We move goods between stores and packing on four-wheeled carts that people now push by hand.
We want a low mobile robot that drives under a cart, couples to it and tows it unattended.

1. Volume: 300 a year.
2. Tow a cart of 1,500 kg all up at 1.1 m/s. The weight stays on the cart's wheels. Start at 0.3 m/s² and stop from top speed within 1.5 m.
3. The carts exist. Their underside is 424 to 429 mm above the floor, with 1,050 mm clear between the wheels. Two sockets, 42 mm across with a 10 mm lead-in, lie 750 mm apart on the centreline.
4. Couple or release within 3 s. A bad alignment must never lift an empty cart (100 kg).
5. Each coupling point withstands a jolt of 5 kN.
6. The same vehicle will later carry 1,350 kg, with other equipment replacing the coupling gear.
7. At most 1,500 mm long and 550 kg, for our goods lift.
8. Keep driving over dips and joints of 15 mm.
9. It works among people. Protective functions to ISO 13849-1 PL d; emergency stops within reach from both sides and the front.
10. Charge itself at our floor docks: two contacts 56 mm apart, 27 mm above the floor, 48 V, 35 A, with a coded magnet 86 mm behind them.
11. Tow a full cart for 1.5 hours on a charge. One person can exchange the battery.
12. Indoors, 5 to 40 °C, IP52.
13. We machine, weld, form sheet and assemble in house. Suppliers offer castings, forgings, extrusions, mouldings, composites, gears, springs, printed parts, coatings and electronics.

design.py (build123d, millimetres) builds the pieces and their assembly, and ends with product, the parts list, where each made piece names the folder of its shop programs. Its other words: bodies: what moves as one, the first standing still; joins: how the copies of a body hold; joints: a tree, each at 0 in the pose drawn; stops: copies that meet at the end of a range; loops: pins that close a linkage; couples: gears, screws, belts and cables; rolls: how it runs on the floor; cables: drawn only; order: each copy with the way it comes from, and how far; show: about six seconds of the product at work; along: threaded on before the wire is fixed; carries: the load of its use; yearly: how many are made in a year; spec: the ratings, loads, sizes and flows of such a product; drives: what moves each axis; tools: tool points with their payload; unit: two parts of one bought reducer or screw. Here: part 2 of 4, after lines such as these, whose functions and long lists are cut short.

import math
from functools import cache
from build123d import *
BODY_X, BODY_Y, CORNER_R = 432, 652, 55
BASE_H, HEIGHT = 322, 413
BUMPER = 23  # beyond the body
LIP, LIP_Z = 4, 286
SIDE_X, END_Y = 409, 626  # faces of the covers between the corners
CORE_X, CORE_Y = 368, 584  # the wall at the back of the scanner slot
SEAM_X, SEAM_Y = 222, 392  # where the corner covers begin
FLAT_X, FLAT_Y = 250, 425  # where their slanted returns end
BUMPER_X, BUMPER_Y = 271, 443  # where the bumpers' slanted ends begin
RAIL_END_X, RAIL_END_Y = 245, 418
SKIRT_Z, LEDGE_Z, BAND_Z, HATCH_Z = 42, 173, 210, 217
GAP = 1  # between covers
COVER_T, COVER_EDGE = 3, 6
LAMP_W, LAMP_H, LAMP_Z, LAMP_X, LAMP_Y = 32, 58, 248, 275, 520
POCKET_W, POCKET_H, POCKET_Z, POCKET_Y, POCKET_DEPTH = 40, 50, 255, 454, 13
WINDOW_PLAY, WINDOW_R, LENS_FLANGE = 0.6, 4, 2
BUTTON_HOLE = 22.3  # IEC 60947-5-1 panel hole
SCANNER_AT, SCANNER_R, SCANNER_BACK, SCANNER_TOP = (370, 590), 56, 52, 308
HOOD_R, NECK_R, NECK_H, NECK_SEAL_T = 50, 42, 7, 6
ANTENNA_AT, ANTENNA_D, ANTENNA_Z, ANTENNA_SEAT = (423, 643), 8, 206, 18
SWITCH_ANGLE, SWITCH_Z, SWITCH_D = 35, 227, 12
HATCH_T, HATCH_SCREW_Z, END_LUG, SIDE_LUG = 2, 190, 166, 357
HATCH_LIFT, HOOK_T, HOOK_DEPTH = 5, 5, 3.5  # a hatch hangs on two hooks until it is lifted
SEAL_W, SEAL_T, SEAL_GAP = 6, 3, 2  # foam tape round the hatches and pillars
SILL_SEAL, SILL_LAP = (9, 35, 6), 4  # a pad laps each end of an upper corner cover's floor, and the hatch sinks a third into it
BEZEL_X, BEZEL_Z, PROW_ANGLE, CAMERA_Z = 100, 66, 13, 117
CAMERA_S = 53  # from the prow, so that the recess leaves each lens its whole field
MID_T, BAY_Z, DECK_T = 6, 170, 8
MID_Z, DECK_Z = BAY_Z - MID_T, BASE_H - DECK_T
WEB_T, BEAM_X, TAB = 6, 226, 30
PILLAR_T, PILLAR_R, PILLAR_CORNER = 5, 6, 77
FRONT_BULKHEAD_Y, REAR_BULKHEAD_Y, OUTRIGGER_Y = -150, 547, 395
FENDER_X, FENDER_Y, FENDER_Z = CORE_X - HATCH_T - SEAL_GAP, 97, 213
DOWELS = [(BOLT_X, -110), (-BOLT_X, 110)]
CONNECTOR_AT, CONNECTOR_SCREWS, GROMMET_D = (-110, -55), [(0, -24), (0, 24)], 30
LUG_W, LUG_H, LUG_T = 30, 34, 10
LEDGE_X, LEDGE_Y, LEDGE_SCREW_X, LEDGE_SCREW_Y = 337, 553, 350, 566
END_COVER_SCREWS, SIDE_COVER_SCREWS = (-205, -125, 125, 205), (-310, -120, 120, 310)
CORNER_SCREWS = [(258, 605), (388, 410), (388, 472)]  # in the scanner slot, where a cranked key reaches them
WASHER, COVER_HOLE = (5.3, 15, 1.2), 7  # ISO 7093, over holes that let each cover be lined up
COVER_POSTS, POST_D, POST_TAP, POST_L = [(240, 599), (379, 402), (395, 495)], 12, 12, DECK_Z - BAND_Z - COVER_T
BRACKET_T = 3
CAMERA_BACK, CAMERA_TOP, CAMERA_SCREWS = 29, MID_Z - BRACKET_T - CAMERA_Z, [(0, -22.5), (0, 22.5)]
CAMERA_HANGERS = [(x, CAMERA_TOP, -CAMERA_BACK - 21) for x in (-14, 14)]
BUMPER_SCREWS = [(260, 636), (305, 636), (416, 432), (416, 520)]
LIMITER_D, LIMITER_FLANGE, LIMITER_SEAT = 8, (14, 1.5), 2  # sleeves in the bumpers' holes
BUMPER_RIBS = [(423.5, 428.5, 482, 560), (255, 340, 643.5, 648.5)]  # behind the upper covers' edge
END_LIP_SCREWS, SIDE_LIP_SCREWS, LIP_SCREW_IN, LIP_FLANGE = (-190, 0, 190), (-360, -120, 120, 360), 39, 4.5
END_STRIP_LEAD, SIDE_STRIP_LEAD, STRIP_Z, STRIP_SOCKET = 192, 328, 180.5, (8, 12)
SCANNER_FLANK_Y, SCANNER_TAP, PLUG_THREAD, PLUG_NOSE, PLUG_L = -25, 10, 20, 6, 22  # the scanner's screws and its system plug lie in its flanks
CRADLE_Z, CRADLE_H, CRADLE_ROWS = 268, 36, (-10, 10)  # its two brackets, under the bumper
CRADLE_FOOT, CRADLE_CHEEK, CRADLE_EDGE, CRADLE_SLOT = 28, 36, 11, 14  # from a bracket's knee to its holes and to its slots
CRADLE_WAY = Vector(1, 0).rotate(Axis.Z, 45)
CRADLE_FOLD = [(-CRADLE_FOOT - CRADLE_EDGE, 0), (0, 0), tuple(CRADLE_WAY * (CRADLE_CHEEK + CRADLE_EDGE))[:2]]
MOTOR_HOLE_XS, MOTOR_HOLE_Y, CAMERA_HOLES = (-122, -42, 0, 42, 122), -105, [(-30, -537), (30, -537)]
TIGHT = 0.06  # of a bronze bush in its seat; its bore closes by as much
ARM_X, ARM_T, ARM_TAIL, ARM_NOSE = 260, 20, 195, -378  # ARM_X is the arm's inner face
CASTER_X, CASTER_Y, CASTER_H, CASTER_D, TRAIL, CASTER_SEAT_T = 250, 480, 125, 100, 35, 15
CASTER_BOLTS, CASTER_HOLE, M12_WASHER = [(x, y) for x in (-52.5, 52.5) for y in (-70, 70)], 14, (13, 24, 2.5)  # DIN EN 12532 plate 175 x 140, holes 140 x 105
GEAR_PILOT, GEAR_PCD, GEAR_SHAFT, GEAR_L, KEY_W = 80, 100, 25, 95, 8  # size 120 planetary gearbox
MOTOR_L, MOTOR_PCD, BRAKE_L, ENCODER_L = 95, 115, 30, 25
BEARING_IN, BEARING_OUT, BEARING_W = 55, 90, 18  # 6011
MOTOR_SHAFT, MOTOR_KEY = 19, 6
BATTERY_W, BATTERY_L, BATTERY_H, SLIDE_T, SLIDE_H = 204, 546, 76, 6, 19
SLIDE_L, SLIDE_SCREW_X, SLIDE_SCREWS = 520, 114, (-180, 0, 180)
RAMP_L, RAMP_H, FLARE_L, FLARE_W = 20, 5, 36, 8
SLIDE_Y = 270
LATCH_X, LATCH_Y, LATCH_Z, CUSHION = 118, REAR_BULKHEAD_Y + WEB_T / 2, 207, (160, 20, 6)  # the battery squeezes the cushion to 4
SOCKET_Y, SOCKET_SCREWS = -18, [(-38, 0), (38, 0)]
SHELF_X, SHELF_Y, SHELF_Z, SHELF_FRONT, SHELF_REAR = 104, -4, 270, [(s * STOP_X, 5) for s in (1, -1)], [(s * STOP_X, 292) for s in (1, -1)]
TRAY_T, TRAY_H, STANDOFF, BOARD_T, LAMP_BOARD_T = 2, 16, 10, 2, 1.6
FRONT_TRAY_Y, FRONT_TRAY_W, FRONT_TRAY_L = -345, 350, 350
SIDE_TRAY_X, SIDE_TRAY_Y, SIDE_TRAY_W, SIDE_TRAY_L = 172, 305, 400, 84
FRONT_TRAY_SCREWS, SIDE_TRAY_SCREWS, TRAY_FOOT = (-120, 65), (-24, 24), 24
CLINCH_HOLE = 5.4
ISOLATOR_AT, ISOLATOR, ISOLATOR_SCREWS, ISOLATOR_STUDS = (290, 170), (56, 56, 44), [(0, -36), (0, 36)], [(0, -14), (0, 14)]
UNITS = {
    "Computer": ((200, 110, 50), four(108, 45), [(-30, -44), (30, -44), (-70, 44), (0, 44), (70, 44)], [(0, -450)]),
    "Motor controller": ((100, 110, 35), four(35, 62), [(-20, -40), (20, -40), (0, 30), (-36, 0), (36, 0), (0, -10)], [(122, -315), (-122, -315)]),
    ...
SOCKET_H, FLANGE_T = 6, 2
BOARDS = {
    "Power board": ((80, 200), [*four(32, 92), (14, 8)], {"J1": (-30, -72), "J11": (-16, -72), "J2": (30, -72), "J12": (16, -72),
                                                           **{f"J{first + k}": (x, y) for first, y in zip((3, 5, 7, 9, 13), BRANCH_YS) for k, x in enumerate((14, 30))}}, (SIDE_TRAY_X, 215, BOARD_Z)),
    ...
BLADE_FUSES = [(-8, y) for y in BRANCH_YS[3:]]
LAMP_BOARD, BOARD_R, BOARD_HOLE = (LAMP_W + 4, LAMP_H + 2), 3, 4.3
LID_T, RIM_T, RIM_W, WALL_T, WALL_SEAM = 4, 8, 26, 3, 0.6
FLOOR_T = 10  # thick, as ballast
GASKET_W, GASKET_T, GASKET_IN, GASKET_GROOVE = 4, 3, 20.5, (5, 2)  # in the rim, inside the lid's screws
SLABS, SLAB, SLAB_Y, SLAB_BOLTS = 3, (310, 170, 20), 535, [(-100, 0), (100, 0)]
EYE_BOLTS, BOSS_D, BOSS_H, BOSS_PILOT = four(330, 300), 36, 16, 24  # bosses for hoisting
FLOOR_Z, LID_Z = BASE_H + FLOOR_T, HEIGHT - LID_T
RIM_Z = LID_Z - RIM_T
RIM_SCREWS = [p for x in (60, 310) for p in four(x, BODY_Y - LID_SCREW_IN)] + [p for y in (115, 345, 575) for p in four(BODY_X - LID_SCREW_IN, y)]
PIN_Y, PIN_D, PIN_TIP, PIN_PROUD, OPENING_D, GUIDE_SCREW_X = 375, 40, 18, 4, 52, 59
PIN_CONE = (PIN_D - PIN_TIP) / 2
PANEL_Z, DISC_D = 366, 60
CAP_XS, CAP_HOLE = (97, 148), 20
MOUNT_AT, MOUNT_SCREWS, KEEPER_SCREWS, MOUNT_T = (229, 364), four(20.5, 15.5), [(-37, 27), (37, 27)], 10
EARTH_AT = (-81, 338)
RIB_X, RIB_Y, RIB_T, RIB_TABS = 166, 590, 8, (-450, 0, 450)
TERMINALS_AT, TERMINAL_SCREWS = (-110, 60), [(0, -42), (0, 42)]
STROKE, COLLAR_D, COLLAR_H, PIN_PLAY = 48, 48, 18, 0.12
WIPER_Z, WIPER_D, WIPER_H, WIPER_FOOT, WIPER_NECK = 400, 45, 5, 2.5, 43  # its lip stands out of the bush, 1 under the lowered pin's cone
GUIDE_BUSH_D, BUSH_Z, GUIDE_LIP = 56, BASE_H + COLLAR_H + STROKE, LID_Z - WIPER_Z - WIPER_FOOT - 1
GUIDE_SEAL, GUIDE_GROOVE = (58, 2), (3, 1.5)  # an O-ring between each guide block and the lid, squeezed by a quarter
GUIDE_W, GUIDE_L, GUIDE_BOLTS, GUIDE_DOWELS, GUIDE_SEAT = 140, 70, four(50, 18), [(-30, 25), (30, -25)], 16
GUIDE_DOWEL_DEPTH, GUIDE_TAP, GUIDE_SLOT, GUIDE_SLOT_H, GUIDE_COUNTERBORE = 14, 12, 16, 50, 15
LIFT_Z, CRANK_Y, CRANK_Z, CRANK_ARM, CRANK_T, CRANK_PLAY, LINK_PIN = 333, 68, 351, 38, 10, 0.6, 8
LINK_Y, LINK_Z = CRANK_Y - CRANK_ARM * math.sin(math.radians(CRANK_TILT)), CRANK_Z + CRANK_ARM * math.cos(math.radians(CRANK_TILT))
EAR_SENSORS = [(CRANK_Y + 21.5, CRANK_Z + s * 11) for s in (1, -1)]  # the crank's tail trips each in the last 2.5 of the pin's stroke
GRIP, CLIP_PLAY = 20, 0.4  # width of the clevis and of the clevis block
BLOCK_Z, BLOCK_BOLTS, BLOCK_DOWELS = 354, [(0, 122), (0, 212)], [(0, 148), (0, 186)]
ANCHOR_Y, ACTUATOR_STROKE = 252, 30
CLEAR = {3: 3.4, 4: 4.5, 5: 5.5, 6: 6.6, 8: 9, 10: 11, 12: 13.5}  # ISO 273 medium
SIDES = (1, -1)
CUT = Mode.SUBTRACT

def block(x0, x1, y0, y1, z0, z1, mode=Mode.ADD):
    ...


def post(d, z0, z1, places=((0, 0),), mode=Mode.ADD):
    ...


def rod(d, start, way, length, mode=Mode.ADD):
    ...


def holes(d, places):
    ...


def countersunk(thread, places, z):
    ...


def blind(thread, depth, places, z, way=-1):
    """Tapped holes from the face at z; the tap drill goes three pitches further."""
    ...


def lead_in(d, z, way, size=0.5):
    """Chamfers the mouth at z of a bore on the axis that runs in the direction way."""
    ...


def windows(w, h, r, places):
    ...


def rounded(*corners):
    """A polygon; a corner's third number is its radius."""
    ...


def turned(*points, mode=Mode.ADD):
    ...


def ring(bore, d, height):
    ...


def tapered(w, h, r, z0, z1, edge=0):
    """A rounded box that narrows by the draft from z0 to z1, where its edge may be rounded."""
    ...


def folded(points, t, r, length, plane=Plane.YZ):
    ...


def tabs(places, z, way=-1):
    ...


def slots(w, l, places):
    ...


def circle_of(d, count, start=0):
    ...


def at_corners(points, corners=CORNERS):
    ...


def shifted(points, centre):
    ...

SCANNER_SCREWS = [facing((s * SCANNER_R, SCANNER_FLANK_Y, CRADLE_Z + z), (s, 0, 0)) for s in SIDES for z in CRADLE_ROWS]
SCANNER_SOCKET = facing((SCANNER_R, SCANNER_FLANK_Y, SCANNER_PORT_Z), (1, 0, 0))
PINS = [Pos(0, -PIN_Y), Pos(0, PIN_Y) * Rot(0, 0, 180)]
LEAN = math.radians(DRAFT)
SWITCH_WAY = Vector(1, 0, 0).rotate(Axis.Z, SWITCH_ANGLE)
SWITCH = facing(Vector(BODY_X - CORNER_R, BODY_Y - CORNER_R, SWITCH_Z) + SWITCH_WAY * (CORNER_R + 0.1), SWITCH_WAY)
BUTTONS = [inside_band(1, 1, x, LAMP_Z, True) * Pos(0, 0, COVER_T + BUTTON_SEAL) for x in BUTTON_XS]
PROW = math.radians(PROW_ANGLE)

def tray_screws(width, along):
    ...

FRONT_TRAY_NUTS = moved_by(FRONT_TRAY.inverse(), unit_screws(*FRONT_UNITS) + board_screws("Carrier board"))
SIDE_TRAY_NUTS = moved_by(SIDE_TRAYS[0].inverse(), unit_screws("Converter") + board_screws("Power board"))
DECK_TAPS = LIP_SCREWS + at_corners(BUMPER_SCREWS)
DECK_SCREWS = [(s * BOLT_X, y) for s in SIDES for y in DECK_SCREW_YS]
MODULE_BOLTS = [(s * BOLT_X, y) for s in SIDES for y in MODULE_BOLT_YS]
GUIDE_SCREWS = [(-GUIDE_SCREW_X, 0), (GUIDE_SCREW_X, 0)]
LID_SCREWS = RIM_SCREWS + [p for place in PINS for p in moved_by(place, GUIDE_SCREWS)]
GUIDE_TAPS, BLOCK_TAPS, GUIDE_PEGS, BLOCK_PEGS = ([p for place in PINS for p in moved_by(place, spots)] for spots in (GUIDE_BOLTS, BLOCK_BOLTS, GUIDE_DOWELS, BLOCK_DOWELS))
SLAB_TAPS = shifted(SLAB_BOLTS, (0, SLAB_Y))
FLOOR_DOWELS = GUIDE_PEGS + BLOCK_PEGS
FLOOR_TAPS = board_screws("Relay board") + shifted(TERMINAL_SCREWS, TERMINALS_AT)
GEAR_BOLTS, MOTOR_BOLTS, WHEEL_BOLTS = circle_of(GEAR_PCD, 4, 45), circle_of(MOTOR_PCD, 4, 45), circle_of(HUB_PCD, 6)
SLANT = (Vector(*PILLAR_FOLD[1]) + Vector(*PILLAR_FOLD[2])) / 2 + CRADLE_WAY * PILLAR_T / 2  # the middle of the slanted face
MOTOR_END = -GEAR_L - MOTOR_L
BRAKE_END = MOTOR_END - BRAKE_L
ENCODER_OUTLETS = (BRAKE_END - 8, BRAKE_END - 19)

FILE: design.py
def make_key():
    with BuildPart() as part:
        block(GEAR_SHAFT / 2 - 4, GEAR_SHAFT / 2 + 3, -KEY_W / 2, KEY_W / 2, 12, 52)
    return part.part


def make_motor_stator():
    with BuildPart() as part:
        with BuildSketch(Plane.XY.offset(MOTOR_END)):
            RectangleRounded(100, 100, 8)
        extrude(amount=MOTOR_L)
        post(26, MOTOR_END, -GEAR_L - 10, circle_of(MOTOR_PCD + 10, 4, 45), CUT)
        post(79.97, -GEAR_L, 3 - GEAR_L)
        post(56, MOTOR_END + 12, -GEAR_L - 12, mode=CUT)
        holes(MOTOR_SHAFT + 0.1, [(0, 0)])
        holes(CLEAR[8], MOTOR_BOLTS)
        rod(22, (-48, 0, MOTOR_HOLE_XS[-1] - ARM_X), (-1, 0, 0), 10)
    return part.part


def make_motor_rotor():
    with BuildPart() as part:
        post(55, MOTOR_END + 12.2, -GEAR_L - 12.2)
        post(MOTOR_SHAFT, BRAKE_END - 16, 32 - GEAR_L)
        block(0, MOTOR_SHAFT / 2 + 2.5, -MOTOR_KEY / 2, MOTOR_KEY / 2, 7 - GEAR_L, 29 - GEAR_L)  # DIN 6885 key, as delivered
    return part.part


def make_brake_body():
    with BuildPart() as part:
        post(88, BRAKE_END, MOTOR_END)
        post(68, MOTOR_END - 8, MOTOR_END, mode=CUT)
        holes(20, [(0, 0)])
        rod(10, (-42, 0, MOTOR_END - 20), (-1, 0, 0), 8)
    return part.part


def make_brake_disc():
    with BuildPart() as part:
        post(66, MOTOR_END - 7.8, MOTOR_END - 0.2)
        holes(MOTOR_SHAFT, [(0, 0)])
    return part.part


def make_encoder_case():
    with BuildPart() as part:
        post(58, BRAKE_END - ENCODER_L, BRAKE_END)
        post(44, BRAKE_END - 20, BRAKE_END, mode=CUT)
        for z in ENCODER_OUTLETS:
            rod(10, (-27, 0, z), (-1, 0, 0), 14)
    return part.part


def make_encoder_disc():
    with BuildPart() as part:
        turned((MOTOR_SHAFT / 2, BRAKE_END - 4), (13, BRAKE_END - 4), (13, BRAKE_END - 12), (21, BRAKE_END - 12), (21, BRAKE_END - 14), (MOTOR_SHAFT / 2, BRAKE_END - 14))
    return part.part


def make_bearing_inner():
    r = BEARING_IN / 2
    with BuildPart() as part:
        turned((r + 1, 0), (34, 0), (34, 4), (38, 4), (38, BEARING_W - 4), (34, BEARING_W - 4), (34, BEARING_W), (r + 1, BEARING_W), (r, BEARING_W - 1), (r, 1))
    return part.part


def make_bearing_outer():
    r = BEARING_OUT / 2
    with BuildPart() as part:
        turned((34.05, 0.5), (40, 0.5), (40, 0), (r - 1, 0), (r, 1), (r, BEARING_W - 1), (r - 1, BEARING_W), (40, BEARING_W), (40, BEARING_W - 0.5), (34.05, BEARING_W - 0.5),
               (34.05, BEARING_W - 3.95), (38.05, BEARING_W - 3.95), (38.05, 3.95), (34.05, 3.95))
    return part.part


def make_caster_plate():
    with BuildPart() as part:
        with BuildSketch(Plane.XY.offset(CASTER_H - 6)):
            RectangleRounded(140, 175, 14)
        extrude(amount=6)
        post(90, CASTER_H - 14, CASTER_H - 6)
        post(30, CASTER_H - 19, CASTER_H - 14)
        post(44, CASTER_H - 22, CASTER_H - 19)
        holes(CASTER_HOLE, CASTER_BOLTS)
    return part.part


def make_caster_fork():
    with BuildPart() as part:
        with BuildSketch(Plane.YZ.offset(-7)):
            add(rounded((-38, CASTER_H - 23), (TRAIL - 12, 30, 14), (TRAIL + 22, 38, 14), (40, CASTER_H - 23)))
        extrude(amount=14)
        post(90, CASTER_H - 23.5, CASTER_H - 14)
        post(30.1, CASTER_H - 19, CASTER_H - 14, mode=CUT)
        post(45, CASTER_H - 22.2, CASTER_H - 18.9, mode=CUT)
        rod(20.1, (-10, TRAIL, CASTER_D / 2), (1, 0, 0), 20, CUT)
    return part.part


def make_caster_wheels():
    r = CASTER_D / 2
    half = [(10, 7.2), (18, 7.2), (18, 9), (r, 9, 3), (r, 40, 3), (38, 40), (36, 35), (16, 35), (16, 40), (0, 40)]
    with BuildPart() as part:
        turned(*half, *[(p[0], -p[1], *p[2:]) for p in half[::-1]])
    return part.part


# ---- Deck and lip
def make_deck():
    with BuildPart() as part:
        with BuildSketch():
            RectangleRounded(2 * BODY_X, 2 * BODY_Y, CORNER_R)
        extrude(amount=DECK_T)
        countersunk(8, DECK_SCREWS, DECK_T)
        countersunk(5, at_corners(COVER_POSTS), DECK_T)
        holes(5, DECK_TAPS)
        holes(CLEAR[12], MODULE_BOLTS)
        holes(10, DOWELS)
        holes(GROMMET_D, [CONNECTOR_AT])
        holes(4, shifted(CONNECTOR_SCREWS, CONNECTOR_AT))
    return part.part


LIP_H = DECK_Z - LIP_Z


def lip_section(setback):
    """The rib underneath meets the seal of a hatch that is set back so far."""
    rib, top, foot = -setback - HATCH_T - SEAL_GAP, LIP_H - LIP_FLANGE, -HATCH_LIFT - SEAL_W - 1
    return rounded((LIP, 0, 3), (LIP, LIP_H, 4), (-LIP_SCREW_IN - 7, LIP_H), (-LIP_SCREW_IN - 7, top), (0, top, 2), (0, 3, 2), (rib - 3, 3), (rib - 3, foot), (rib, foot), (rib, 0))


def lip_rail(half, setback, screws):
    with BuildPart() as part:
        extrude(Plane.YZ * lip_section(setback), amount=half - GAP / 2, both=True)
        holes(CLEAR[5], [(x, -LIP_SCREW_IN) for x in screws])
    return part.part


END_LIP, SIDE_LIP = (RAIL_END_X, BODY_Y - END_Y, END_LIP_SCREWS), (RAIL_END_Y, BODY_X - SIDE_X, SIDE_LIP_SCREWS)


def make_end_lip():
    return lip_rail(*END_LIP)


def make_side_lip():
    return lip_rail(*SIDE_LIP)


def scanner_room(r):
    """A round room about the scanner's axis that is open toward the chassis."""
    with BuildSketch() as sketch:
        with Locations(Pos(*SCANNER_AT) * Rot(0, 0, -45)):
            Circle(r)
            Rectangle(2 * r, 110, align=(Align.CENTER, Align.MAX))
    return sketch.sketch


def bumper(scanner):
    x, y, inner = BODY_X + BUMPER, BODY_Y + BUMPER, 28
    with BuildPart() as part:
        with BuildSketch():
            add(rounded((2 * RAIL_END_X - BUMPER_X, BODY_Y + 2 * LIP - BUMPER, 6), (BUMPER_X, y, 8), (x, y, CORNER_R + BUMPER), (x, BUMPER_Y, 8), (BODY_X + 2 * LIP - BUMPER, 2 * RAIL_END_Y - BUMPER_Y, 6), (2 * RAIL_END_X - BUMPER_X, 2 * RAIL_END_Y - BUMPER_Y, 6)))
        extrude(amount=LIP_H)
        fillet(part.edges().filter_by(Plane.XY), 4)
        block(RAIL_END_X, 500, RAIL_END_Y, 700, -1, 40, Mode.INTERSECT)
        block(0, BODY_X - inner, 0, BODY_Y - inner, -1, 40, CUT)
        extrude(scanner_room(SCANNER_R + 3), amount=LIP_H, mode=CUT)
        for rib in BUMPER_RIBS:
            block(*rib, -4, 0)
        holes(LIMITER_D - 0.3, BUMPER_SCREWS)  # the rubber grips the sleeves
        post(LIMITER_FLANGE[0] + 0.4, 0, LIMITER_SEAT, BUMPER_SCREWS, CUT)
        if scanner:
            mirror(part.part, Plane.YZ, mode=Mode.REPLACE)
        else:
            post(ANTENNA_D - 0.3, 0, ANTENNA_SEAT, [ANTENNA_AT], CUT)
            with Locations(Pos(*ANTENNA_AT) * Rot(0, 0, -45)):
                block(-1.5, 1.5, -30, 0, 0, 3, CUT)  # the antenna's lead fills this groove
    return part.part


def make_antenna_bumper():
    return bumper(False)


def make_scanner_bumper():
    return bumper(True)


def make_bumper_sleeve():
    """The screw clamps it to the deck, and its flange carries the rubber."""
    d, t = LIMITER_FLANGE
    with BuildPart() as part:
        post(d, LIMITER_SEAT - t, LIMITER_SEAT)
        post(LIMITER_D, LIMITER_SEAT, LIP_H)
        holes(CLEAR[5], [(0, 0)])
    return part.part


# ---- Corner covers
def corner_plan(inset):
    front, side = (1.5 * SEAM_X - FLAT_X / 2, 1.5 * END_Y - BODY_Y / 2), (1.5 * SIDE_X - BODY_X / 2, 1.5 * SEAM_Y - FLAT_Y / 2)
    with BuildSketch() as sketch:
        add(rounded((*front, 10), (FLAT_X, BODY_Y, 10), (BODY_X, BODY_Y, CORNER_R), (BODY_X, FLAT_Y, 10), (*side, 10), (front[0], side[1], 10)))
        offset(amount=-inset)
    return sketch.sketch


@cache
def corner_form(lower, inset, past=0):
    """The drawn tray that a corner cover is trimmed from: inset from its outside, and run on past its open edge."""
    closed, rim, way = (LEDGE_Z, SKIRT_Z, 1) if lower else (BAND_Z, LIP_Z, -1)
    depth = abs(closed - rim)
    with BuildPart() as part:
        loft([Pos(0, 0, rim - way * past) * corner_plan(inset - (depth / 2 + past) * math.tan(LEAN)), Pos(0, 0, closed - way * inset) * corner_plan(inset + (depth / 2 - inset) * math.tan(LEAN))], ruled=True)
        fillet(part.faces().sort_by(Axis.Z)[-lower].edges(), COVER_EDGE - inset)
    return part.part


def corner_shell(lower):
    add(corner_form(lower, 0))
    add(corner_form(lower, COVER_T, 1), mode=CUT)
    block(SEAM_X, 500, SEAM_Y, 700, 0, LIP_Z - GAP / 2, Mode.INTERSECT)


def band_trim(scanner):
    """What is routed out of an upper corner cover's floor."""
    x, y = CORE_X + SEAL_GAP, CORE_Y + SEAL_GAP
    with BuildSketch() as sketch:
        add(rounded((200, y), (x - PILLAR_CORNER - 1, y, 12), (x, y - PILLAR_CORNER - 1, 12), (x, 370), (200, 370)))
        if scanner:
            add(scanner_room(NECK_R + SEAL_GAP))
    return sketch.sketch


def ledge_trim(scanner):
    """What is routed out of a lower corner cover's top."""
    with BuildSketch() as sketch:
        add(band_trim(scanner))
        if scanner:
            with Locations(SCANNER_AT):
                Circle(HOOD_R + 2)
    return sketch.sketch


def lower_corner(scanner):
    with BuildPart() as part:
        corner_shell(True)
        extrude(Pos(0, 0, BAY_Z - 1) * ledge_trim(scanner), amount=COVER_T + 2, mode=CUT)
        holes(COVER_HOLE, CORNER_SCREWS)
        if scanner:
            mirror(part.part, Plane.YZ, mode=Mode.REPLACE)
    return part.part


def make_lower_corner():
    return lower_corner(False)


def make_lower_scanner_corner():
    return lower_corner(True)


END_WINDOWS = [(LAMP_X, LAMP_Z, LAMP_W, LAMP_H)]
SIDE_WINDOWS = [(LAMP_Y, LAMP_Z, LAMP_W, LAMP_H), (POCKET_Y, POCKET_Z, POCKET_W, POCKET_H)]


def upper_corner(scanner, switch=False):
    with BuildPart() as part:
        corner_shell(False)
        extrude(Pos(0, 0, BAND_Z - 1) * band_trim(scanner), amount=COVER_T + 2, mode=CUT)
        holes(COVER_HOLE, COVER_POSTS)
        for plane, cutouts in ((Plane.XZ.offset(-BODY_Y), END_WINDOWS), (Plane.YZ.offset(BODY_X), SIDE_WINDOWS)):
            with BuildSketch(plane):
                for along, z, w, h in cutouts:
                    with Locations((along, z)):
                        RectangleRounded(w + WINDOW_PLAY, h + WINDOW_PLAY, WINDOW_R)
            extrude(amount=COVER_T + 2, both=True, mode=CUT)
        if switch:
            rod(SWITCH_D + 0.2, SWITCH.position + SWITCH_WAY * 2, -SWITCH_WAY, 8, CUT)
            for place in BUTTONS:
                rod(SWITCH_D + 0.2, (place * Pos(0, 0, 2)).position, -place.z_axis.direction, 8, CUT)
        if scanner:
            mirror(part.part, Plane.YZ, mode=Mode.REPLACE)
    return part.part


def make_upper_corner():
    return upper_corner(False)


def make_upper_switch_corner():
    return upper_corner(False, True)


def make_upper_scanner_corner():
    return upper_corner(True)


def make_cover_post():
    with BuildPart() as part:
        post(POST_D, 0, POST_L)
        blind(5, POST_TAP, [(0, 0)], 0, 1)
        blind(5, POST_TAP, [(0, 0)], POST_L)
    return part.part


# ---- Covers between the corners
def skirt_fold(face, ledge):
    h = COVER_T / 2
    return [(ledge, LEDGE_Z - h), (face - h, LEDGE_Z - h), (face - h, SKIRT_Z + h), (face - 22, SKIRT_Z + h)]


def skirt(face, wall, ledge, half, screws, screw_line, lug):
    folded(skirt_fold(face, ledge), COVER_T, COVER_T, 2 * (half - GAP))
    holes(COVER_HOLE, [(x, screw_line) for x in screws])
    for s in SIDES:
        block(s * lug - LUG_W / 2 - 4, s * lug + LUG_W / 2 + 4, 0, wall - 1, BAY_Z - 1, LEDGE_Z + 1, CUT)


def make_rear_cover():
    with BuildPart() as part:
        skirt(END_Y, CORE_Y, LEDGE_Y, SEAM_X, END_COVER_SCREWS, LEDGE_SCREW_Y, END_LUG)
    return part.part


def make_front_cover():
    with BuildPart() as part:
        skirt(END_Y, CORE_Y, LEDGE_Y, SEAM_X, END_COVER_SCREWS, LEDGE_SCREW_Y, END_LUG)
        block(-BEZEL_X - GAP / 2, BEZEL_X + GAP / 2, 0, 700, BEZEL_Z - GAP / 2, 200, CUT)
    return part.part


def make_side_cover():
    with BuildPart() as part:
        skirt(SIDE_X, CORE_X, LEDGE_X, SEAM_Y, SIDE_COVER_SCREWS, LEDGE_SCREW_X, SIDE_LUG)
        block(-FENDER_Y - 6, FENDER_Y + 6, 0, CORE_X - 1, BAY_Z - 1, LEDGE_Z + 1, CUT)  # round the fender
    return part.part


def hatch_fold(face, wall):
    h = HATCH_T / 2
    return [(face - h, LIP_Z - HATCH_LIFT), (face - h, HATCH_Z + h), (wall - h, HATCH_Z + h), (wall - h, LEDGE_Z + GAP)]


def hatch(face, wall, half, lug, lead):
    with BuildPart() as part:
        folded(hatch_fold(face, wall), HATCH_T, HATCH_T, 2 * (half - GAP))
        for s in SIDES:
            rod(CLEAR[6], (s * lug, wall + 1, HATCH_SCREW_Z), (0, -1, 0), 5, CUT)
        rod(STRIP_SOCKET[0] + 0.5, (lead, wall + 1, STRIP_Z), (0, -1, 0), 5, CUT)
    return part.part


def make_end_hatch():
    return hatch(END_Y, CORE_Y, SEAM_X, END_LUG, END_STRIP_LEAD)


def make_side_hatch():
    return hatch(SIDE_X, CORE_X, SEAM_Y, SIDE_LUG, SIDE_STRIP_LEAD)


def make_hatch_hook():
    """Drops behind a lug, whose top outer edge is the origin."""
    back = -LUG_T - 0.6
    with BuildPart() as part:
        with BuildSketch():
            add(rounded((0, 0.5), (0, 10.5), (back - 6, 10.5, 4), (back - 6, -HOOK_DEPTH), (back - 1, -HOOK_DEPTH), (back, 1 - HOOK_DEPTH), (back, 0.5)))
        extrude(amount=HOOK_T)
    return part.part


def hatch_seal(half):
    """Drawn free: a gap of 2 squeezes it."""
    with BuildPart() as part:
        block(GAP - half, half - GAP, 0, SEAL_W, 0, SEAL_T)
    return part.part


def make_sill_seal():
    with BuildPart() as part:
        Box(*SILL_SEAL, align=(Align.CENTER, Align.CENTER, Align.MIN))
    return part.part


def make_fender_seal():
    """The same tape, laid in a U where the side hatch meets the fender's end."""
    foot = LEDGE_Z + GAP
    with BuildPart() as part:
        folded([(-FENDER_Y, foot), (-FENDER_Y, FENDER_Z - 1), (FENDER_Y, FENDER_Z - 1), (FENDER_Y, foot)], SEAL_W, 1, SEAL_T)
    return part.part


# The camera bezel is drawn face up: y is the height over the floor, and z = 0 is the back of the front cover
SWELL = [(BEZEL_Z + 0.3, 64, 0.3), (88, 69, 7.5), (LEDGE_Z + 1, 91, 0.4)]  # height, half width and rise of the swelling round the recess
SWELL_HOLLOW = [(BEZEL_Z + 2.5, 64, 0.3), (88, 69, 7), (BAY_Z - 2, 89, 0.3)]
SHELF, BEZEL_FLANGE, SCOOP_SLOPE = END_Y - COVER_T - CORE_Y, 8, 0.05


def scoop_outline(grow):
    """The two lobes of the camera recess."""
    half = [(90 + grow, LEDGE_Z + 4), (64 + grow, 73 - grow, 19 + grow), (24, 73 - grow, 22 + grow)]
    return rounded(*half, (0, 87 - grow), *[(-p[0], *p[1:]) for p in half[::-1]])


def scoop(grow, front=16):
    """The recess, down to the two faces of the prow."""
    tip, fall = COVER_T - 1 - grow / math.cos(PROW), 110 * math.tan(PROW)
    with BuildPart() as part:
        loft([Pos(0, 0, z) * scoop_outline(grow + z * SCOOP_SLOPE) for z in (-32, front)], ruled=True)
        extrude(Plane.XZ * rounded((-110, 20), (-110, tip - fall), (0, tip), (110, tip - fall), (110, 20)), amount=200, dir=(0, 1, 0), mode=Mode.INTERSECT)
    return part.part


def swelling(levels, edge, z):
    with BuildPart() as part:
        loft([Plane.XZ.offset(-y) * rounded((-edge, z - 1), (edge, z - 1), (edge, z), (x, z + rise), (-x, z + rise), (-edge, z)) for y, x, rise in levels], ruled=True)
    return part.part


def above_bezel():
    """What lies over the bezel's drafted top and before its slanted rim."""
    with BuildPart() as part:
        extrude(Plane.YZ * rounded((LEDGE_Z - 0.45, -SHELF - 1), (LEDGE_Z, 0), (LEDGE_Z - 0.1, COVER_T + 1), (BEZEL_Z, COVER_T + 10), (BEZEL_Z, 30), (200, 30), (200, -SHELF - 1)), amount=120, both=True)
    return part.part


def bezel_recess():
    return scoop(0) - above_bezel()


def make_camera_bezel():
    with BuildPart() as part:
        with Locations((0, (BEZEL_Z + LEDGE_Z + 2) / 2)):
            add(tapered(2 * BEZEL_X, LEDGE_Z + 2 - BEZEL_Z, 1, 0, COVER_T))
        add(swelling(SWELL, BEZEL_X - 1, COVER_T))
        loft([Pos(0, 0, z) * scoop_outline(grow) for z, grow in ((2, COVER_T), (14, COVER_T - 0.3))], ruled=True)
        add(swelling(SWELL_HOLLOW, BEZEL_X - 4, 0) - scoop(COVER_T + 0.3), mode=CUT)
        add(scoop(COVER_T, 1))
        loft([Pos(0, 0, z) * rounded((-x, y), (x, y), (x, LEDGE_Z + 1), (-x, LEDGE_Z + 1)) for z, x, y in ((0, BEZEL_X, BAY_Z), (-SHELF, BEZEL_X - 0.45, BAY_Z + 0.45))], ruled=True)
        with BuildSketch():  # flange for the adhesive
            with Locations((0, BEZEL_Z - BEZEL_FLANGE)):
                Rectangle(2 * (BEZEL_X + BEZEL_FLANGE), MID_Z - BEZEL_Z + BEZEL_FLANGE, align=(Align.CENTER, Align.MIN))
            with Locations((0, BEZEL_Z + 2)):
                Rectangle(2 * BEZEL_X - 4, 200, align=(Align.CENTER, Align.MIN), mode=CUT)
        extrude(amount=-LENS_FLANGE)
        add(scoop(0), mode=CUT)
        add(above_bezel(), mode=CUT)
        with BuildSketch():
            with Locations(*[(s * CAMERA_S * math.cos(PROW), CAMERA_Z + 4) for s in SIDES]):
                RectangleRounded(21, 76, 6)
            add(scoop_outline(-2), mode=Mode.INTERSECT)
        extrude(amount=-30, mode=CUT)
    return part.part


CAMERA_FOLD = [(-30, -CAMERA_BACK - BRACKET_T / 2), (CAMERA_TOP + BRACKET_T / 2, -CAMERA_BACK - BRACKET_T / 2), (CAMERA_TOP + BRACKET_T / 2, -CAMERA_BACK - 30)]


def make_camera_bracket():
    with BuildPart() as part:
        folded(CAMERA_FOLD, BRACKET_T, BRACKET_T, 44)
        holes(CLEAR[3], CAMERA_SCREWS)
        for spot in CAMERA_HANGERS:
            rod(CLEAR[5], spot, (0, 1, 0), BRACKET_T, CUT)
    return part.part


# ---- Lamps, buttons and sensors of the base
def make_lamp_lens():
    with BuildPart() as part:
        add(tapered(LAMP_W + 6, LAMP_H + 4, WINDOW_R, -LENS_FLANGE, 0))
        add(tapered(LAMP_W, LAMP_H, WINDOW_R, 0, COVER_T + 0.5, 2))
        add(tapered(LAMP_W - 4, LAMP_H - 4, 2, -LENS_FLANGE, COVER_T - 1.5, 0.8), mode=CUT)
    return part.part


def pocket_hollow():
    return tapered(POCKET_W - 4, POCKET_H - 4, 2, COVER_T + 0.5, 2.5 - POCKET_DEPTH, 1)


def make_button_pocket():
    with BuildPart() as part:
        add(tapered(POCKET_W + 6, POCKET_H + 8, WINDOW_R, -LENS_FLANGE, 0))
        add(tapered(POCKET_W, POCKET_H, WINDOW_R, 0, COVER_T + 0.5))
        add(tapered(POCKET_W - 0.2, POCKET_H - 0.2, WINDOW_R, -LENS_FLANGE, -POCKET_DEPTH, 3))
        add(pocket_hollow(), mode=CUT)
        holes(BUTTON_HOLE, [(0, 0)])
    return part.part


def make_lamp_board():
    with BuildPart() as part:
        with BuildSketch():
            RectangleRounded(*LAMP_BOARD, BOARD_R)
        extrude(amount=LAMP_BOARD_T)
    return part.part


def make_stop_switch():
    with BuildPart() as part:
        turned((0, -28), (11, -28), (11, 0), (14, 0), (14, 4), (12, 7), (0, 7))
    return part.part


def make_stop_knob():
    with BuildPart() as part:
        turned((0, 7), (11, 7), (11, 13), (15, 16), (15, 26, 4), (0, 27))
    return part.part


def make_scanner_body():
    with BuildPart() as part:
        with BuildSketch(Plane.XY.offset(BAND_Z + NECK_H)):
            Circle(SCANNER_R)
            Rectangle(2 * SCANNER_R, SCANNER_BACK, align=(Align.CENTER, Align.MAX))
        extrude(amount=SCANNER_TOP - BAND_Z - NECK_H)
        block(-70, 70, -70, -SCANNER_BACK, 0, 400, CUT)
        post(2 * NECK_R, BAND_Z, BAND_Z + NECK_H)
        with Locations(*SCANNER_SCREWS):
            Cylinder(5 / 2, 2 * SCANNER_TAP, mode=CUT)
        with Locations(SCANNER_SOCKET):
            Cylinder(PLUG_THREAD / 2, 2 * (PLUG_NOSE + 2), mode=CUT)
    return part.part


def make_scanner_hood():
    with BuildPart() as part:
        turned((0, BAY_Z - 4), (HOOD_R, BAY_Z - 4, 2), (HOOD_R, LEDGE_Z + 2), (HOOD_R - 1, LEDGE_Z + 2), (HOOD_R - 1, 194, 45), (NECK_R, BAND_Z), (0, BAND_Z))
    return part.part


def make_scanner_plug():
    """Takes the safety lead and the Ethernet lead; it is mated by hand from outside, with the corner cover off."""
    with BuildPart() as part:
        turned((0, -PLUG_NOSE), (PLUG_THREAD / 2, -PLUG_NOSE), (PLUG_THREAD / 2, 0), (12, 0), (12, 12, 1), (10, 12), (10, PLUG_L, 2), (0, PLUG_L))
    return part.part


def make_scanner_bracket():
    """Two of them hold a scanner on its pillar. It is levelled in place, with the corner cover off and all screws facing out:
    it pitches in the cheeks' slots, and rolls in the feet's wide holes."""
    with BuildPart() as part:
        folded(CRADLE_FOLD, BRACKET_T, BRACKET_T, CRADLE_H, Plane.XY)
        with BuildSketch(Plane.XZ), Locations(*[(-CRADLE_FOOT, z) for z in CRADLE_ROWS]):
            Circle(COVER_HOLE / 2)
        extrude(amount=BRACKET_T, both=True, mode=CUT)
        with BuildSketch(Plane.XZ.rotated((0, 0, 45))), Locations(*[(CRADLE_CHEEK, z) for z in CRADLE_ROWS]):
            SlotOverall(CRADLE_SLOT, CLEAR[5])
        extrude(amount=BRACKET_T, both=True, mode=CUT)
    return part.part

NECK_SEAL_R, NECK_SEAL_BACK = NECK_R + SEAL_T, (Vector(*SCANNER_AT) - SLANT).dot(CRADLE_WAY) - SEAL_GAP


def make_scanner_collar():
    """Foam round the scanner's neck, drawn free: it fills the cut-out in the cover's floor, back to the pillar's tape."""
    with BuildPart() as part:
        with BuildSketch():
            Circle(NECK_SEAL_R)
            Rectangle(2 * NECK_SEAL_R, NECK_SEAL_BACK, align=(Align.CENTER, Align.MAX))
            Circle(NECK_R, mode=CUT)
        extrude(amount=NECK_SEAL_T)
    return part.part


def make_camera():
    with BuildPart() as part:
        with BuildSketch(Plane.XY.offset(-CAMERA_BACK)):
            SlotOverall(90, 25, rotation=90)
        extrude(amount=25)
        post(8, 24 - CAMERA_BACK, 0, [(0, y) for y in (35, 17, -12)], CUT)
        post(3, -CAMERA_BACK, 6 - CAMERA_BACK, CAMERA_SCREWS, CUT)
    return part.part


def make_antenna():
    with BuildPart() as part:
        turned((0, ANTENNA_Z), (3.3, ANTENNA_Z, 2), (ANTENNA_D / 2, LIP_Z - 4), (ANTENNA_D / 2, LIP_Z + ANTENNA_SEAT), (0, LIP_Z + ANTENNA_SEAT))
    return part.part


def make_mode_switch():
    with BuildPart() as part:
        turned((0, -24), (SWITCH_D / 2, -24), (SWITCH_D / 2, 0), (8, 0), (8, 2), (6.5, 2), (6.5, 8, 2), (0, 8))
    return part.part


def make_push_button():
    with BuildPart() as part:
        turned((0, -24), (SWITCH_D / 2, -24), (SWITCH_D / 2, 0), (8, 0), (8, 2, 1), (5, 2), (5, 3.5, 1), (0, 3.5))
    return part.part


def make_release_switch():
    with BuildPart() as part:
        add(make_stop_switch())
        block(-3, 3, -11, 11, 7, 22)
    return part.part


def make_charge_socket():
    with BuildPart() as part:
        turned((0, -28), (11, -28), (11, 0), (15, 0), (15, 3), (13, 3), (13, 16), (10, 16), (10, 4), (0, 4))
        block(-1.5, 1.5, 8, 11, 4, 16)  # key
    return part.part


def barrel_sensor(d, nose, tail):
    """A threaded sensor with its lock nut, which bears on z = 0."""
    with BuildPart() as part:
        with BuildSketch():
            RegularPolygon(0.7 * d, 6, major_radius=False)
        extrude(amount=d / 3)
        post(d, -nose, tail)
    return part.part


def status_strip(half, socket_x):
    """Its socket stands through the hatch, where the lead is unplugged."""
    with BuildPart() as part:
        with BuildSketch(Plane.YZ):
            add(rounded((0, -5.5), (14, -5.5, 2), (14, 4, 5), (0, 4)))
        extrude(amount=half - 10, both=True)
        rod(STRIP_SOCKET[0], (socket_x, 0, 0), (0, -1, 0), STRIP_SOCKET[1])
    return part.part


# ---- Bays
def tray_fold(width):
    h, w = TRAY_T / 2, width / 2
    return [(-w - TRAY_FOOT, h), (-w, h), (-w, TRAY_H - h), (w, TRAY_H - h), (w, h), (w + TRAY_FOOT, h)]


def tray(width, length, screws, nuts):
    with BuildPart() as part:
        folded(tray_fold(width), TRAY_T, TRAY_T, length)
        holes(CLEAR[5], tray_screws(width, screws))
        holes(CLINCH_HOLE, nuts)
    return part.part


def make_front_tray():
    return tray(FRONT_TRAY_W, FRONT_TRAY_L, FRONT_TRAY_SCREWS, FRONT_TRAY_NUTS)


def make_side_tray():
    return tray(SIDE_TRAY_W, SIDE_TRAY_L, SIDE_TRAY_SCREWS, SIDE_TRAY_NUTS)


SHELF_BACK = REAR_BULKHEAD_Y - WEB_T / 2
SHELF_FOLD = [(SHELF_Y, SHELF_Z - TRAY_T / 2), (SHELF_BACK - TRAY_T / 2, SHELF_Z - TRAY_T / 2), (SHELF_BACK - TRAY_T / 2, SHELF_REAR[0][1] + 10)]


def make_cable_shelf():
    """The harness lies on it over the battery, tied down through its slots; the ties are left out."""
    with BuildPart() as part:
        folded(SHELF_FOLD, TRAY_T, TRAY_T, 2 * SHELF_X)
        with BuildSketch(Plane.XY.offset(SHELF_Z)):
            with Locations((0, SLIDE_Y - 30)), GridLocations(40, 100, 5, 5):
                SlotOverall(14, 5, rotation=90)
        extrude(amount=-TRAY_T, mode=CUT)
        holes(CLEAR[6], SHELF_FRONT)
        for x, z in SHELF_REAR:
            rod(CLEAR[6], (x, SHELF_BACK, z), (0, -1, 0), TRAY_T, CUT)
    return part.part


def cased(size, screws, sockets, thread=4, fins=0):
    w, l, h = size
    with BuildPart() as part:
        with BuildSketch():
            RectangleRounded(max(w, *(2 * x + 12 for x, y in screws)), max(l, *(2 * y + 12 for x, y in screws)), 3)
        extrude(amount=FLANGE_T)
        with BuildSketch():
            RectangleRounded(w, l, 3)
        extrude(amount=h)
        with Locations(*[(x, y, h + SOCKET_H / 2) for x, y in sockets]):
            Box(12, 12, SOCKET_H)
        if fins:
            with Locations((0, 0, h)), GridLocations(w / (fins + 1), 0, fins, 1):
                Box(w / (fins + 1) / 2, l - 44, 20, mode=CUT)
        holes(CLEAR[thread], screws)
    return part.part


def unit(name, fins=0):
    return cased(*UNITS[name][:3], fins=fins)


def isolator_stem(mode):
    rod(10, (ISOLATOR[0] / 2, 0, ISOLATOR[2] / 2), (-1, 0, 0), 12, mode)
    rod(14, (ISOLATOR[0] / 2 - 8, 0, ISOLATOR[2] / 2), (-1, 0, 0), 4, mode)


def make_isolator():
    with BuildPart() as part:
        add(cased(ISOLATOR, ISOLATOR_SCREWS, ISOLATOR_STUDS, 5))
        isolator_stem(CUT)
    return part.part


def make_isolator_knob():
    with BuildPart() as part:
        rod(36, (ISOLATOR[0] / 2, 0, ISOLATOR[2] / 2), (1, 0, 0), 8)
        block(ISOLATOR[0] / 2 + 8, ISOLATOR[0] / 2 + 24, -4, 4, 5, ISOLATOR[2] - 5)
        isolator_stem(Mode.ADD)
    return part.part


JUNCTION_H, JUNCTION_PORTS = 20, [(x, y) for x in (-8, 8) for y in (-21, -7, 7, 21)]


def board(name, pegs=()):
    with BuildPart() as part:
        with BuildSketch():
            RectangleRounded(*BOARDS[name][0], BOARD_R)
        extrude(amount=BOARD_T)
        holes(BOARD_HOLE, BOARDS[name][1])
        if pegs:
            holes(2.4, pegs)
    return part.part


def make_power_board():
    return board("Power board", BLADE_FUSES)


def make_carrier_board():
    return board("Carrier board")


def make_relay_board():
    return board("Relay board")


def make_standoff():
    with BuildPart() as part:
        with BuildSketch():
            RegularPolygon(3.5, 6, major_radius=False)
        extrude(amount=STANDOFF)
        post(4, -6, 0)
        post(4, 2, STANDOFF, mode=CUT)
    return part.part


def make_battery():
    w, h = BATTERY_W / 2, BATTERY_H
    with BuildPart() as part:
        with BuildSketch(Plane.XZ):
            RectangleRounded(BATTERY_W, h, 4, align=(Align.CENTER, Align.MIN))
        extrude(amount=-BATTERY_L)
        with BuildSketch(Plane.XY.offset(h - 22)):
            with Locations((0, BATTERY_L)):
                RectangleRounded(140, 80, 16)
                RectangleRounded(116, 58, 6, mode=CUT)
        extrude(amount=12)
        block(-20, 20, 0, 10, 10, 28, CUT)  # blind-mate socket
        block(-w + 14, w - 14, 14, BATTERY_L - 14, h - 1.5, h, CUT)
    return part.part


def make_battery_plug():
    with BuildPart() as part:
        block(-46, 46, -10, 10, 0, FLANGE_T)
        block(-28, 28, -16, 16, 0, 42)  # stands 2 clear of the battery on its stops
        block(-19.7, 19.7, 16, 8 - SOCKET_Y, SLIDE_T + 10.3, SLIDE_T + 27.7)
        holes(CLEAR[5], SOCKET_SCREWS)
    return part.part


SLIDE_SECTION = [(84, 0), (125, 0), (125, SLIDE_H), (BATTERY_W / 2 + 0.5, SLIDE_H), (BATTERY_W / 2 + 0.5, SLIDE_T), (84, SLIDE_T)]


RAIL_IN, RAIL_OUT, RAIL_END = SLIDE_SECTION[3][0], SLIDE_SECTION[1][0], SLIDE_L / 2 - RAMP_L


def make_battery_slide():
    """The same at both ends: a ramp lifts the battery off the rear ledge, and the flared rail centres it."""
    with BuildPart() as part:
        extrude(Plane.XZ * rounded(*SLIDE_SECTION), amount=SLIDE_L / 2, both=True)
        for s in SIDES:
            flare = [(RAIL_IN, RAIL_END - FLARE_L), (RAIL_IN + FLARE_W, RAIL_END), (RAIL_OUT, RAIL_END), (RAIL_OUT, SLIDE_L), (RAIL_IN, SLIDE_L)]
            extrude(Plane.XY.offset(SLIDE_T) * rounded(*[(x, s * y) for x, y in flare]), amount=SLIDE_H, dir=(0, 0, 1), mode=CUT)
            extrude(Plane.YZ * rounded((s * RAIL_END, SLIDE_T), (s * SLIDE_L / 2, SLIDE_T - RAMP_H), (s * SLIDE_L / 2, SLIDE_T)), amount=RAIL_OUT, dir=(1, 0, 0), mode=CUT)
        holes(CLEAR[5], [(SLIDE_SCREW_X, y) for y in SLIDE_SCREWS])
    return part.part


def make_battery_latch():
    with BuildPart() as part:
        with BuildSketch():
            RectangleRounded(2 * LATCH_X + 24, 24, 6)
        extrude(amount=WEB_T)
        holes(CLEAR[6], [(s * LATCH_X, 0) for s in SIDES])
    return part.part


def make_battery_cushion():
    with BuildPart() as part:
        Box(*CUSHION, align=(Align.CENTER, Align.CENTER, Align.MIN))
    return part.part


def cable_lug(d, t):
    """Its barrel stands upright, two diameters from the stud."""
    with BuildPart() as part:
        with BuildSketch():
            with Locations((0, d)):
                SlotCenterToCenter(2 * d, 2 * d, rotation=90)
        extrude(amount=t)
        post(d + 1, t, 2 * d, [(0, 2 * d)])
        holes(d + 0.4, [(0, 0)])
    return part.part


def grommet(d, t, leads):
    """Split, so that it goes round leads that have their plugs on. It closes round each of them."""
    r, rim, lip = d / 2, d / 2 + d / 25, 1.5
    with BuildPart() as part:
        turned((0, -lip), (rim, -lip), (rim, 0), (r, 0), (r, t), (rim, t), (rim, t + lip), (0, t + lip))
        for bore, x, y in leads:
            holes(bore, [(x, y)])
    return part.part


def edge_guard(w, h, r):
    """Lines a cable window in a web."""
    with BuildPart() as part:
        for grow, z0, z1, mode in ((1, -1.5, 0, Mode.ADD), (0, 0, WEB_T, Mode.ADD), (1, WEB_T, WEB_T + 1.5, Mode.ADD), (-2.5, -1.5, WEB_T + 1.5, CUT)):
            with BuildSketch(Plane.XY.offset(z0)):
                RectangleRounded(w + 2 * grow, h + 2 * grow, r + grow)
            extrude(amount=z1 - z0, mode=mode)
    return part.part


CONNECTOR_THREAD, CONNECTOR_H, CONNECTOR_TAIL, PLUG_H = 24, 16, 16, 24


def make_module_socket():
    with BuildPart() as part:
        with BuildSketch():
            SlotOverall(60, 36, rotation=90)
        extrude(amount=FLANGE_T)
        post(GROMMET_D - 0.5, -CONNECTOR_TAIL, CONNECTOR_H)
        post(CONNECTOR_THREAD, CONNECTOR_H - 12, CONNECTOR_H, mode=CUT)
        holes(CLEAR[4], CONNECTOR_SCREWS)
    return part.part


def make_module_plug():
    with BuildPart() as part:
        turned((0, -10), (CONNECTOR_THREAD / 2, -10), (CONNECTOR_THREAD / 2, 0), (16, 0), (16, 14, 1), (12, 14), (12, PLUG_H, 2), (0, PLUG_H))
    return part.part


# ---- Module
def make_module_floor():
    with BuildPart() as part:
        with BuildSketch():
            RectangleRounded(2 * (BODY_X - WALL_T), 2 * (BODY_Y - WALL_T), CORNER_R - WALL_T)
            with Locations(*PINS):
                Circle(COLLAR_D / 2 + 1, mode=CUT)
                RectangleRounded(GUIDE_SLOT, 46, 4, align=(Align.CENTER, Align.MIN), mode=CUT)  # the crank dips into it
            with Locations(DOWELS[1]):  # one deck dowel places the module, the other only clocks it
                SlotOverall(16, 10.4, rotation=math.degrees(math.atan2(DOWELS[1][1], DOWELS[1][0])), mode=CUT)
            slots(RIB_T, TAB, [(s * RIB_X, y) for s in SIDES for y in RIB_TABS])
        extrude(amount=FLOOR_T)
        holes(CLEAR[12], MODULE_BOLTS)
        holes(10.2, DOWELS[:1])
        holes(12, SLAB_TAPS)
        holes(BOSS_PILOT + 0.4, EYE_BOLTS)
        holes(8, FLOOR_DOWELS + GUIDE_TAPS + BLOCK_TAPS)
        holes(4, FLOOR_TAPS)
        holes(72, [CONNECTOR_AT])
    return part.part


def make_lifting_boss():
    """Seats the collar of a DIN 580 M12 eye bolt, whose shank of 20.5 ends 5.5 over the deck."""
    r, pilot, foot = BOSS_D / 2, BOSS_PILOT / 2, 1 - FLOOR_T
    with BuildPart() as part:
        turned((0, foot), (pilot - 0.5, foot), (pilot, foot + 0.5), (pilot, 0), (r, 0), (r, BOSS_H), (0, BOSS_H))
        holes(12, [(0, 0)])
    return part.part


def make_ballast_slab():
    with BuildPart() as part:
        with BuildSketch():
            RectangleRounded(*SLAB[:2], 10)
        extrude(amount=SLAB[2])
        holes(14, SLAB_BOLTS)
    return part.part


WALL_X, WALL_Y = BODY_X - WALL_T / 2, BODY_Y - WALL_T / 2
WALL_FOLD = [(WALL_SEAM / 2, -WALL_Y), (WALL_X, -WALL_Y), (WALL_X, WALL_Y), (-WALL_X, WALL_Y), (-WALL_X, -WALL_Y), (-WALL_SEAM / 2, -WALL_Y)]  # its seam shows at the stop button, and is welded from inside
WALL_H = RIM_Z - BASE_H
WALL_Z = BASE_H + WALL_H / 2


def make_module_wall():
    openings = [(BUTTON_HOLE, 0, PANEL_Z), *[(CAP_HOLE, x, PANEL_Z) for x in CAP_XS], *[(CLEAR[8], *p) for p in shifted(MOUNT_SCREWS, MOUNT_AT)], (CLEAR[4], *EARTH_AT),
                *[(CLEAR[3], *p) for p in shifted(KEEPER_SCREWS, MOUNT_AT)]]
    with BuildPart() as part:
        folded(WALL_FOLD, WALL_T, CORNER_R - WALL_T, WALL_H, Plane.XY)
        for d, x, z in openings:
            rod(d, (x, -BODY_Y, z - WALL_Z), (0, 1, 0), WALL_T, CUT)
    return part.part


def rim_band(inset, width):
    """A band round the module whose middle lies so far from its edge."""
    with BuildSketch() as sketch:
        for edge, mode in ((inset - width / 2, Mode.ADD), (inset + width / 2, CUT)):
            RectangleRounded(2 * (BODY_X - edge), 2 * (BODY_Y - edge), CORNER_R - edge, mode=mode)
    return sketch.sketch


def make_rim():
    """Its top lies level with the ribs and guide blocks, so the lid's screws clamp steel on steel."""
    width, depth = GASKET_GROOVE
    with BuildPart() as part:
        extrude(rim_band(RIM_W / 2, RIM_W), amount=RIM_T)
        extrude(Pos(0, 0, RIM_T - depth) * rim_band(GASKET_IN, width), amount=depth, mode=CUT)
        holes(5, RIM_SCREWS)
    return part.part


def make_lid_gasket():
    """Drawn free: the lid squeezes it by a third."""
    with BuildPart() as part:
        extrude(rim_band(GASKET_IN, GASKET_W), amount=GASKET_T)
    return part.part


def make_module_rib():
    with BuildPart() as part:
        with BuildSketch():
            add(rounded((-RIB_Y, FLOOR_Z), (RIB_Y, FLOOR_Z), (RIB_Y, LID_Z, 6), (-RIB_Y, LID_Z, 6)))
            tabs(RIB_TABS, FLOOR_Z)
            windows(140, 50, 15, [(y, (FLOOR_Z + LID_Z) / 2) for y in (-320, -110, 110, 320)])
        extrude(amount=RIB_T)
    return part.part


def make_lid():
    with BuildPart() as part:
        with BuildSketch():
            RectangleRounded(2 * BODY_X, 2 * BODY_Y, CORNER_R)
        extrude(amount=LID_T)
        holes(OPENING_D, [(0, s * PIN_Y) for s in SIDES])
        countersunk(5, LID_SCREWS, LID_T)
    return part.part


def make_mount_plate():
    # Takes the screws of the optional light tower; two small screws keep it behind the wall
    with BuildPart() as part:
        with BuildSketch():
            add(rounded((-44, -27, 6), (44, -27, 6), (44, 32, 4), (-44, 32, 4)))
        extrude(amount=MOUNT_T)
        holes(8, MOUNT_SCREWS)
        holes(3, KEEPER_SCREWS)
    return part.part


def make_blanking_cap():
    r = CAP_HOLE / 2
    with BuildPart() as part:
        turned((r - 1.2, -7), (r - 0.4, -7), (r + 0.4, -WALL_T - 0.6), (r + 0.4, -WALL_T), (r - 0.1, -WALL_T), (r - 0.1, 0), (13.5, 0), (13.5, 1), (9, 6, 12), (0, 6.5), (0, 4), (r - 1.2, 1))
    return part.part


def make_terminal_strip():
    # Terminals on an EN 60715 rail of 35
    with BuildPart() as part:
        block(-17.5, 17.5, -50, 50, 0, 7.5)
        block(-12.5, 12.5, -50, 50, FLANGE_T, 7.5, CUT)
        block(-24, 24, -31, 31, 7.5, 30)
        with Locations((0, 0, 30)), GridLocations(32, 12, 2, 5):
            Box(6, 6, 4, mode=CUT)
        holes(CLEAR[4], TERMINAL_SCREWS)
    return part.part


GUIDE_H, BUSH_TOP, BUSH_STEP, BUSH_GROOVE, BUSH_FOOT = LID_Z - FLOOR_Z, LID_Z - GUIDE_LIP - FLOOR_Z, BUSH_Z - FLOOR_Z, WIPER_Z - FLOOR_Z, 0.3


def make_guide_block():
    width, depth = GUIDE_GROOVE
    with BuildPart() as part:
        block(-GUIDE_W / 2, GUIDE_W / 2, -GUIDE_L / 2, GUIDE_L / 2, 0, GUIDE_H)
        holes(OPENING_D, [(0, 0)])
        post(GUIDE_BUSH_D, 0, BUSH_TOP, mode=CUT)
        lead_in(GUIDE_BUSH_D, 0, 1)
        lead_in(OPENING_D, GUIDE_H, -1)
        with Locations((0, 0, GUIDE_H - depth)):
            add(ring(sum(GUIDE_SEAL) - width, sum(GUIDE_SEAL) + width, depth), mode=CUT)
        block(-GUIDE_SLOT / 2, GUIDE_SLOT / 2, 0, GUIDE_L, 0, GUIDE_SLOT_H, CUT)
        holes(CLEAR[8], GUIDE_BOLTS)
        post(GUIDE_COUNTERBORE, GUIDE_H - GUIDE_SEAT, GUIDE_H, GUIDE_BOLTS, CUT)
        post(8, 0, GUIDE_DOWEL_DEPTH, GUIDE_DOWELS, CUT)
        post(7.8, 0, GUIDE_DOWEL_DEPTH + 2, GUIDE_DOWELS, CUT)
        blind(5, GUIDE_TAP, GUIDE_SCREWS, GUIDE_H)
    return part.part


def make_guide_bush():
    """Guides the raised pin over 30, at its collar and at its shank; the step between the bores is the upper stop. The wiper snaps into its mouth, so all that bears lies behind it."""
    out, collar, shank, neck = (GUIDE_BUSH_D + TIGHT) / 2, COLLAR_D / 2, PIN_D / 2, WIPER_NECK / 2
    with BuildPart() as part:
        turned((collar + 0.5, BUSH_FOOT), (out, BUSH_FOOT), (out, BUSH_TOP - 1), (out - 0.5, BUSH_TOP), (neck + 0.3, BUSH_TOP), (neck, BUSH_TOP - 0.3), (neck, BUSH_GROOVE), (shank, BUSH_GROOVE),
               (shank, BUSH_STEP + 0.6), (shank + 0.6, BUSH_STEP), (collar, BUSH_STEP), (collar, BUSH_FOOT + 0.5))
        post(WIPER_D, BUSH_GROOVE, BUSH_GROOVE + WIPER_FOOT, mode=CUT)
        block(-GUIDE_SLOT / 2, GUIDE_SLOT / 2, 0, GUIDE_L, 0, GUIDE_SLOT_H, CUT)
    return part.part


def make_wiper():
    """Drawn free: the pin spreads the lip."""
    out, neck, heel, lip = WIPER_D / 2, WIPER_NECK / 2, PIN_D / 2 + 0.4, PIN_D / 2 - 0.3
    with BuildPart() as part:
        turned((heel, 0), (out, 0), (out, WIPER_FOOT), (neck, WIPER_FOOT), (neck, WIPER_FOOT + 1), (lip + 0.7, WIPER_H), (lip, WIPER_H), (lip, WIPER_H - 0.7), (heel, WIPER_FOOT))
    return part.part


def o_ring(bore, cord):
    with BuildPart() as part:
        Torus((bore + cord) / 2, cord / 2)
    return part.part


PIN_L, PIN_R, COLLAR_R = HEIGHT + PIN_PROUD - BASE_H, (PIN_D - PIN_PLAY) / 2, (COLLAR_D - PIN_PLAY) / 2
PIN_SLOT, JAW = LIFT_Z - BASE_H + 15, CRANK_T + CRANK_PLAY


def make_pin():
    with BuildPart() as part:
        turned((0, 0), (COLLAR_R - 1, 0), (COLLAR_R, 1), (COLLAR_R, COLLAR_H), (PIN_R, COLLAR_H), (PIN_R, PIN_L - PIN_CONE), (PIN_TIP / 2, PIN_L), (0, PIN_L))
        extrude(Plane.XZ * rounded((-JAW / 2, -1), (JAW / 2, -1), (JAW / 2, PIN_SLOT, 1), (-JAW / 2, PIN_SLOT, 1)), amount=30, both=True, mode=CUT)
        rod(LINK_PIN, (-30, 0, LIFT_Z - BASE_H), (1, 0, 0), 60, CUT)
    return part.part


FORK_L, FORK_W, FORK_DEPTH, CRANK_TAIL = CRANK_Y + 10, LINK_PIN + 0.1, 15, 30


def make_bell_crank():
    with BuildPart() as part:
        with BuildSketch():
            add(rounded((-FORK_L, -8, 2), (FORK_DEPTH - FORK_L, -10.5, 10), (5, -10.5, 8), (14, -2, 6), (CRANK_TAIL, -2, 2), (CRANK_TAIL, 6, 2), (9, 6, 3),
                        (9, CRANK_ARM + 9, 8), (-9, CRANK_ARM + 9, 8), (-9, 8.5, 6), (-FORK_L, 8.5, 2)))
            windows(2 * FORK_DEPTH, FORK_W, 1, [(-FORK_L, 0)])
        extrude(amount=CRANK_T)
        holes(LINK_PIN, [(0, 0), (0, CRANK_ARM)])
    return part.part


EAR_TOP, ANCHOR_TOP = CRANK_Z + 20, LINK_Z + 12
BLOCK_SLOTS = [(CRANK_Y - 24, CRANK_Y + CRANK_TAIL + 7, FLOOR_Z + 3, EAR_TOP), (ANCHOR_Y - 28, ANCHOR_Y + 26, LINK_Z - 13, ANCHOR_TOP)]  # from, to, floor and top


def clevis_block_blank():
    with BuildPart() as part:
        with BuildSketch():
            add(rounded((CRANK_Y - 16, FLOOR_Z), (ANCHOR_Y + 18, FLOOR_Z), (ANCHOR_Y + 12, ANCHOR_TOP, 9), (ANCHOR_Y - 11, ANCHOR_TOP, 9), (ANCHOR_Y - 20, BLOCK_Z, 10),
                        (CRANK_Y + 36, BLOCK_Z, 6), (CRANK_Y + 31, EAR_TOP, 8), (CRANK_Y - 13, EAR_TOP, 8)))
        extrude(amount=GRIP)
    return part.part


def make_clevis_block():
    """Carries the crank, its sensors and the actuator's eye; it is finished on its own, then dowelled and screwed to the floor."""
    with BuildPart() as part:
        add(clevis_block_blank())
        for start, end, floor, top in BLOCK_SLOTS:
            with BuildSketch(Plane.XZ.offset(-floor)):
                with Locations(((start + end) / 2, GRIP / 2)):
                    RectangleRounded(end - start, JAW, 5)
            extrude(amount=floor - top - 1, mode=CUT)
        holes(LINK_PIN, [(CRANK_Y, CRANK_Z), (ANCHOR_Y, LINK_Z), *EAR_SENSORS])
        for d, places in ((CLEAR[8], BLOCK_BOLTS), (8, BLOCK_DOWELS)):
            for _, y in places:
                rod(d, (y, FLOOR_Z, GRIP / 2), (0, 1, 0), BLOCK_Z - FLOOR_Z, CUT)
    return part.part
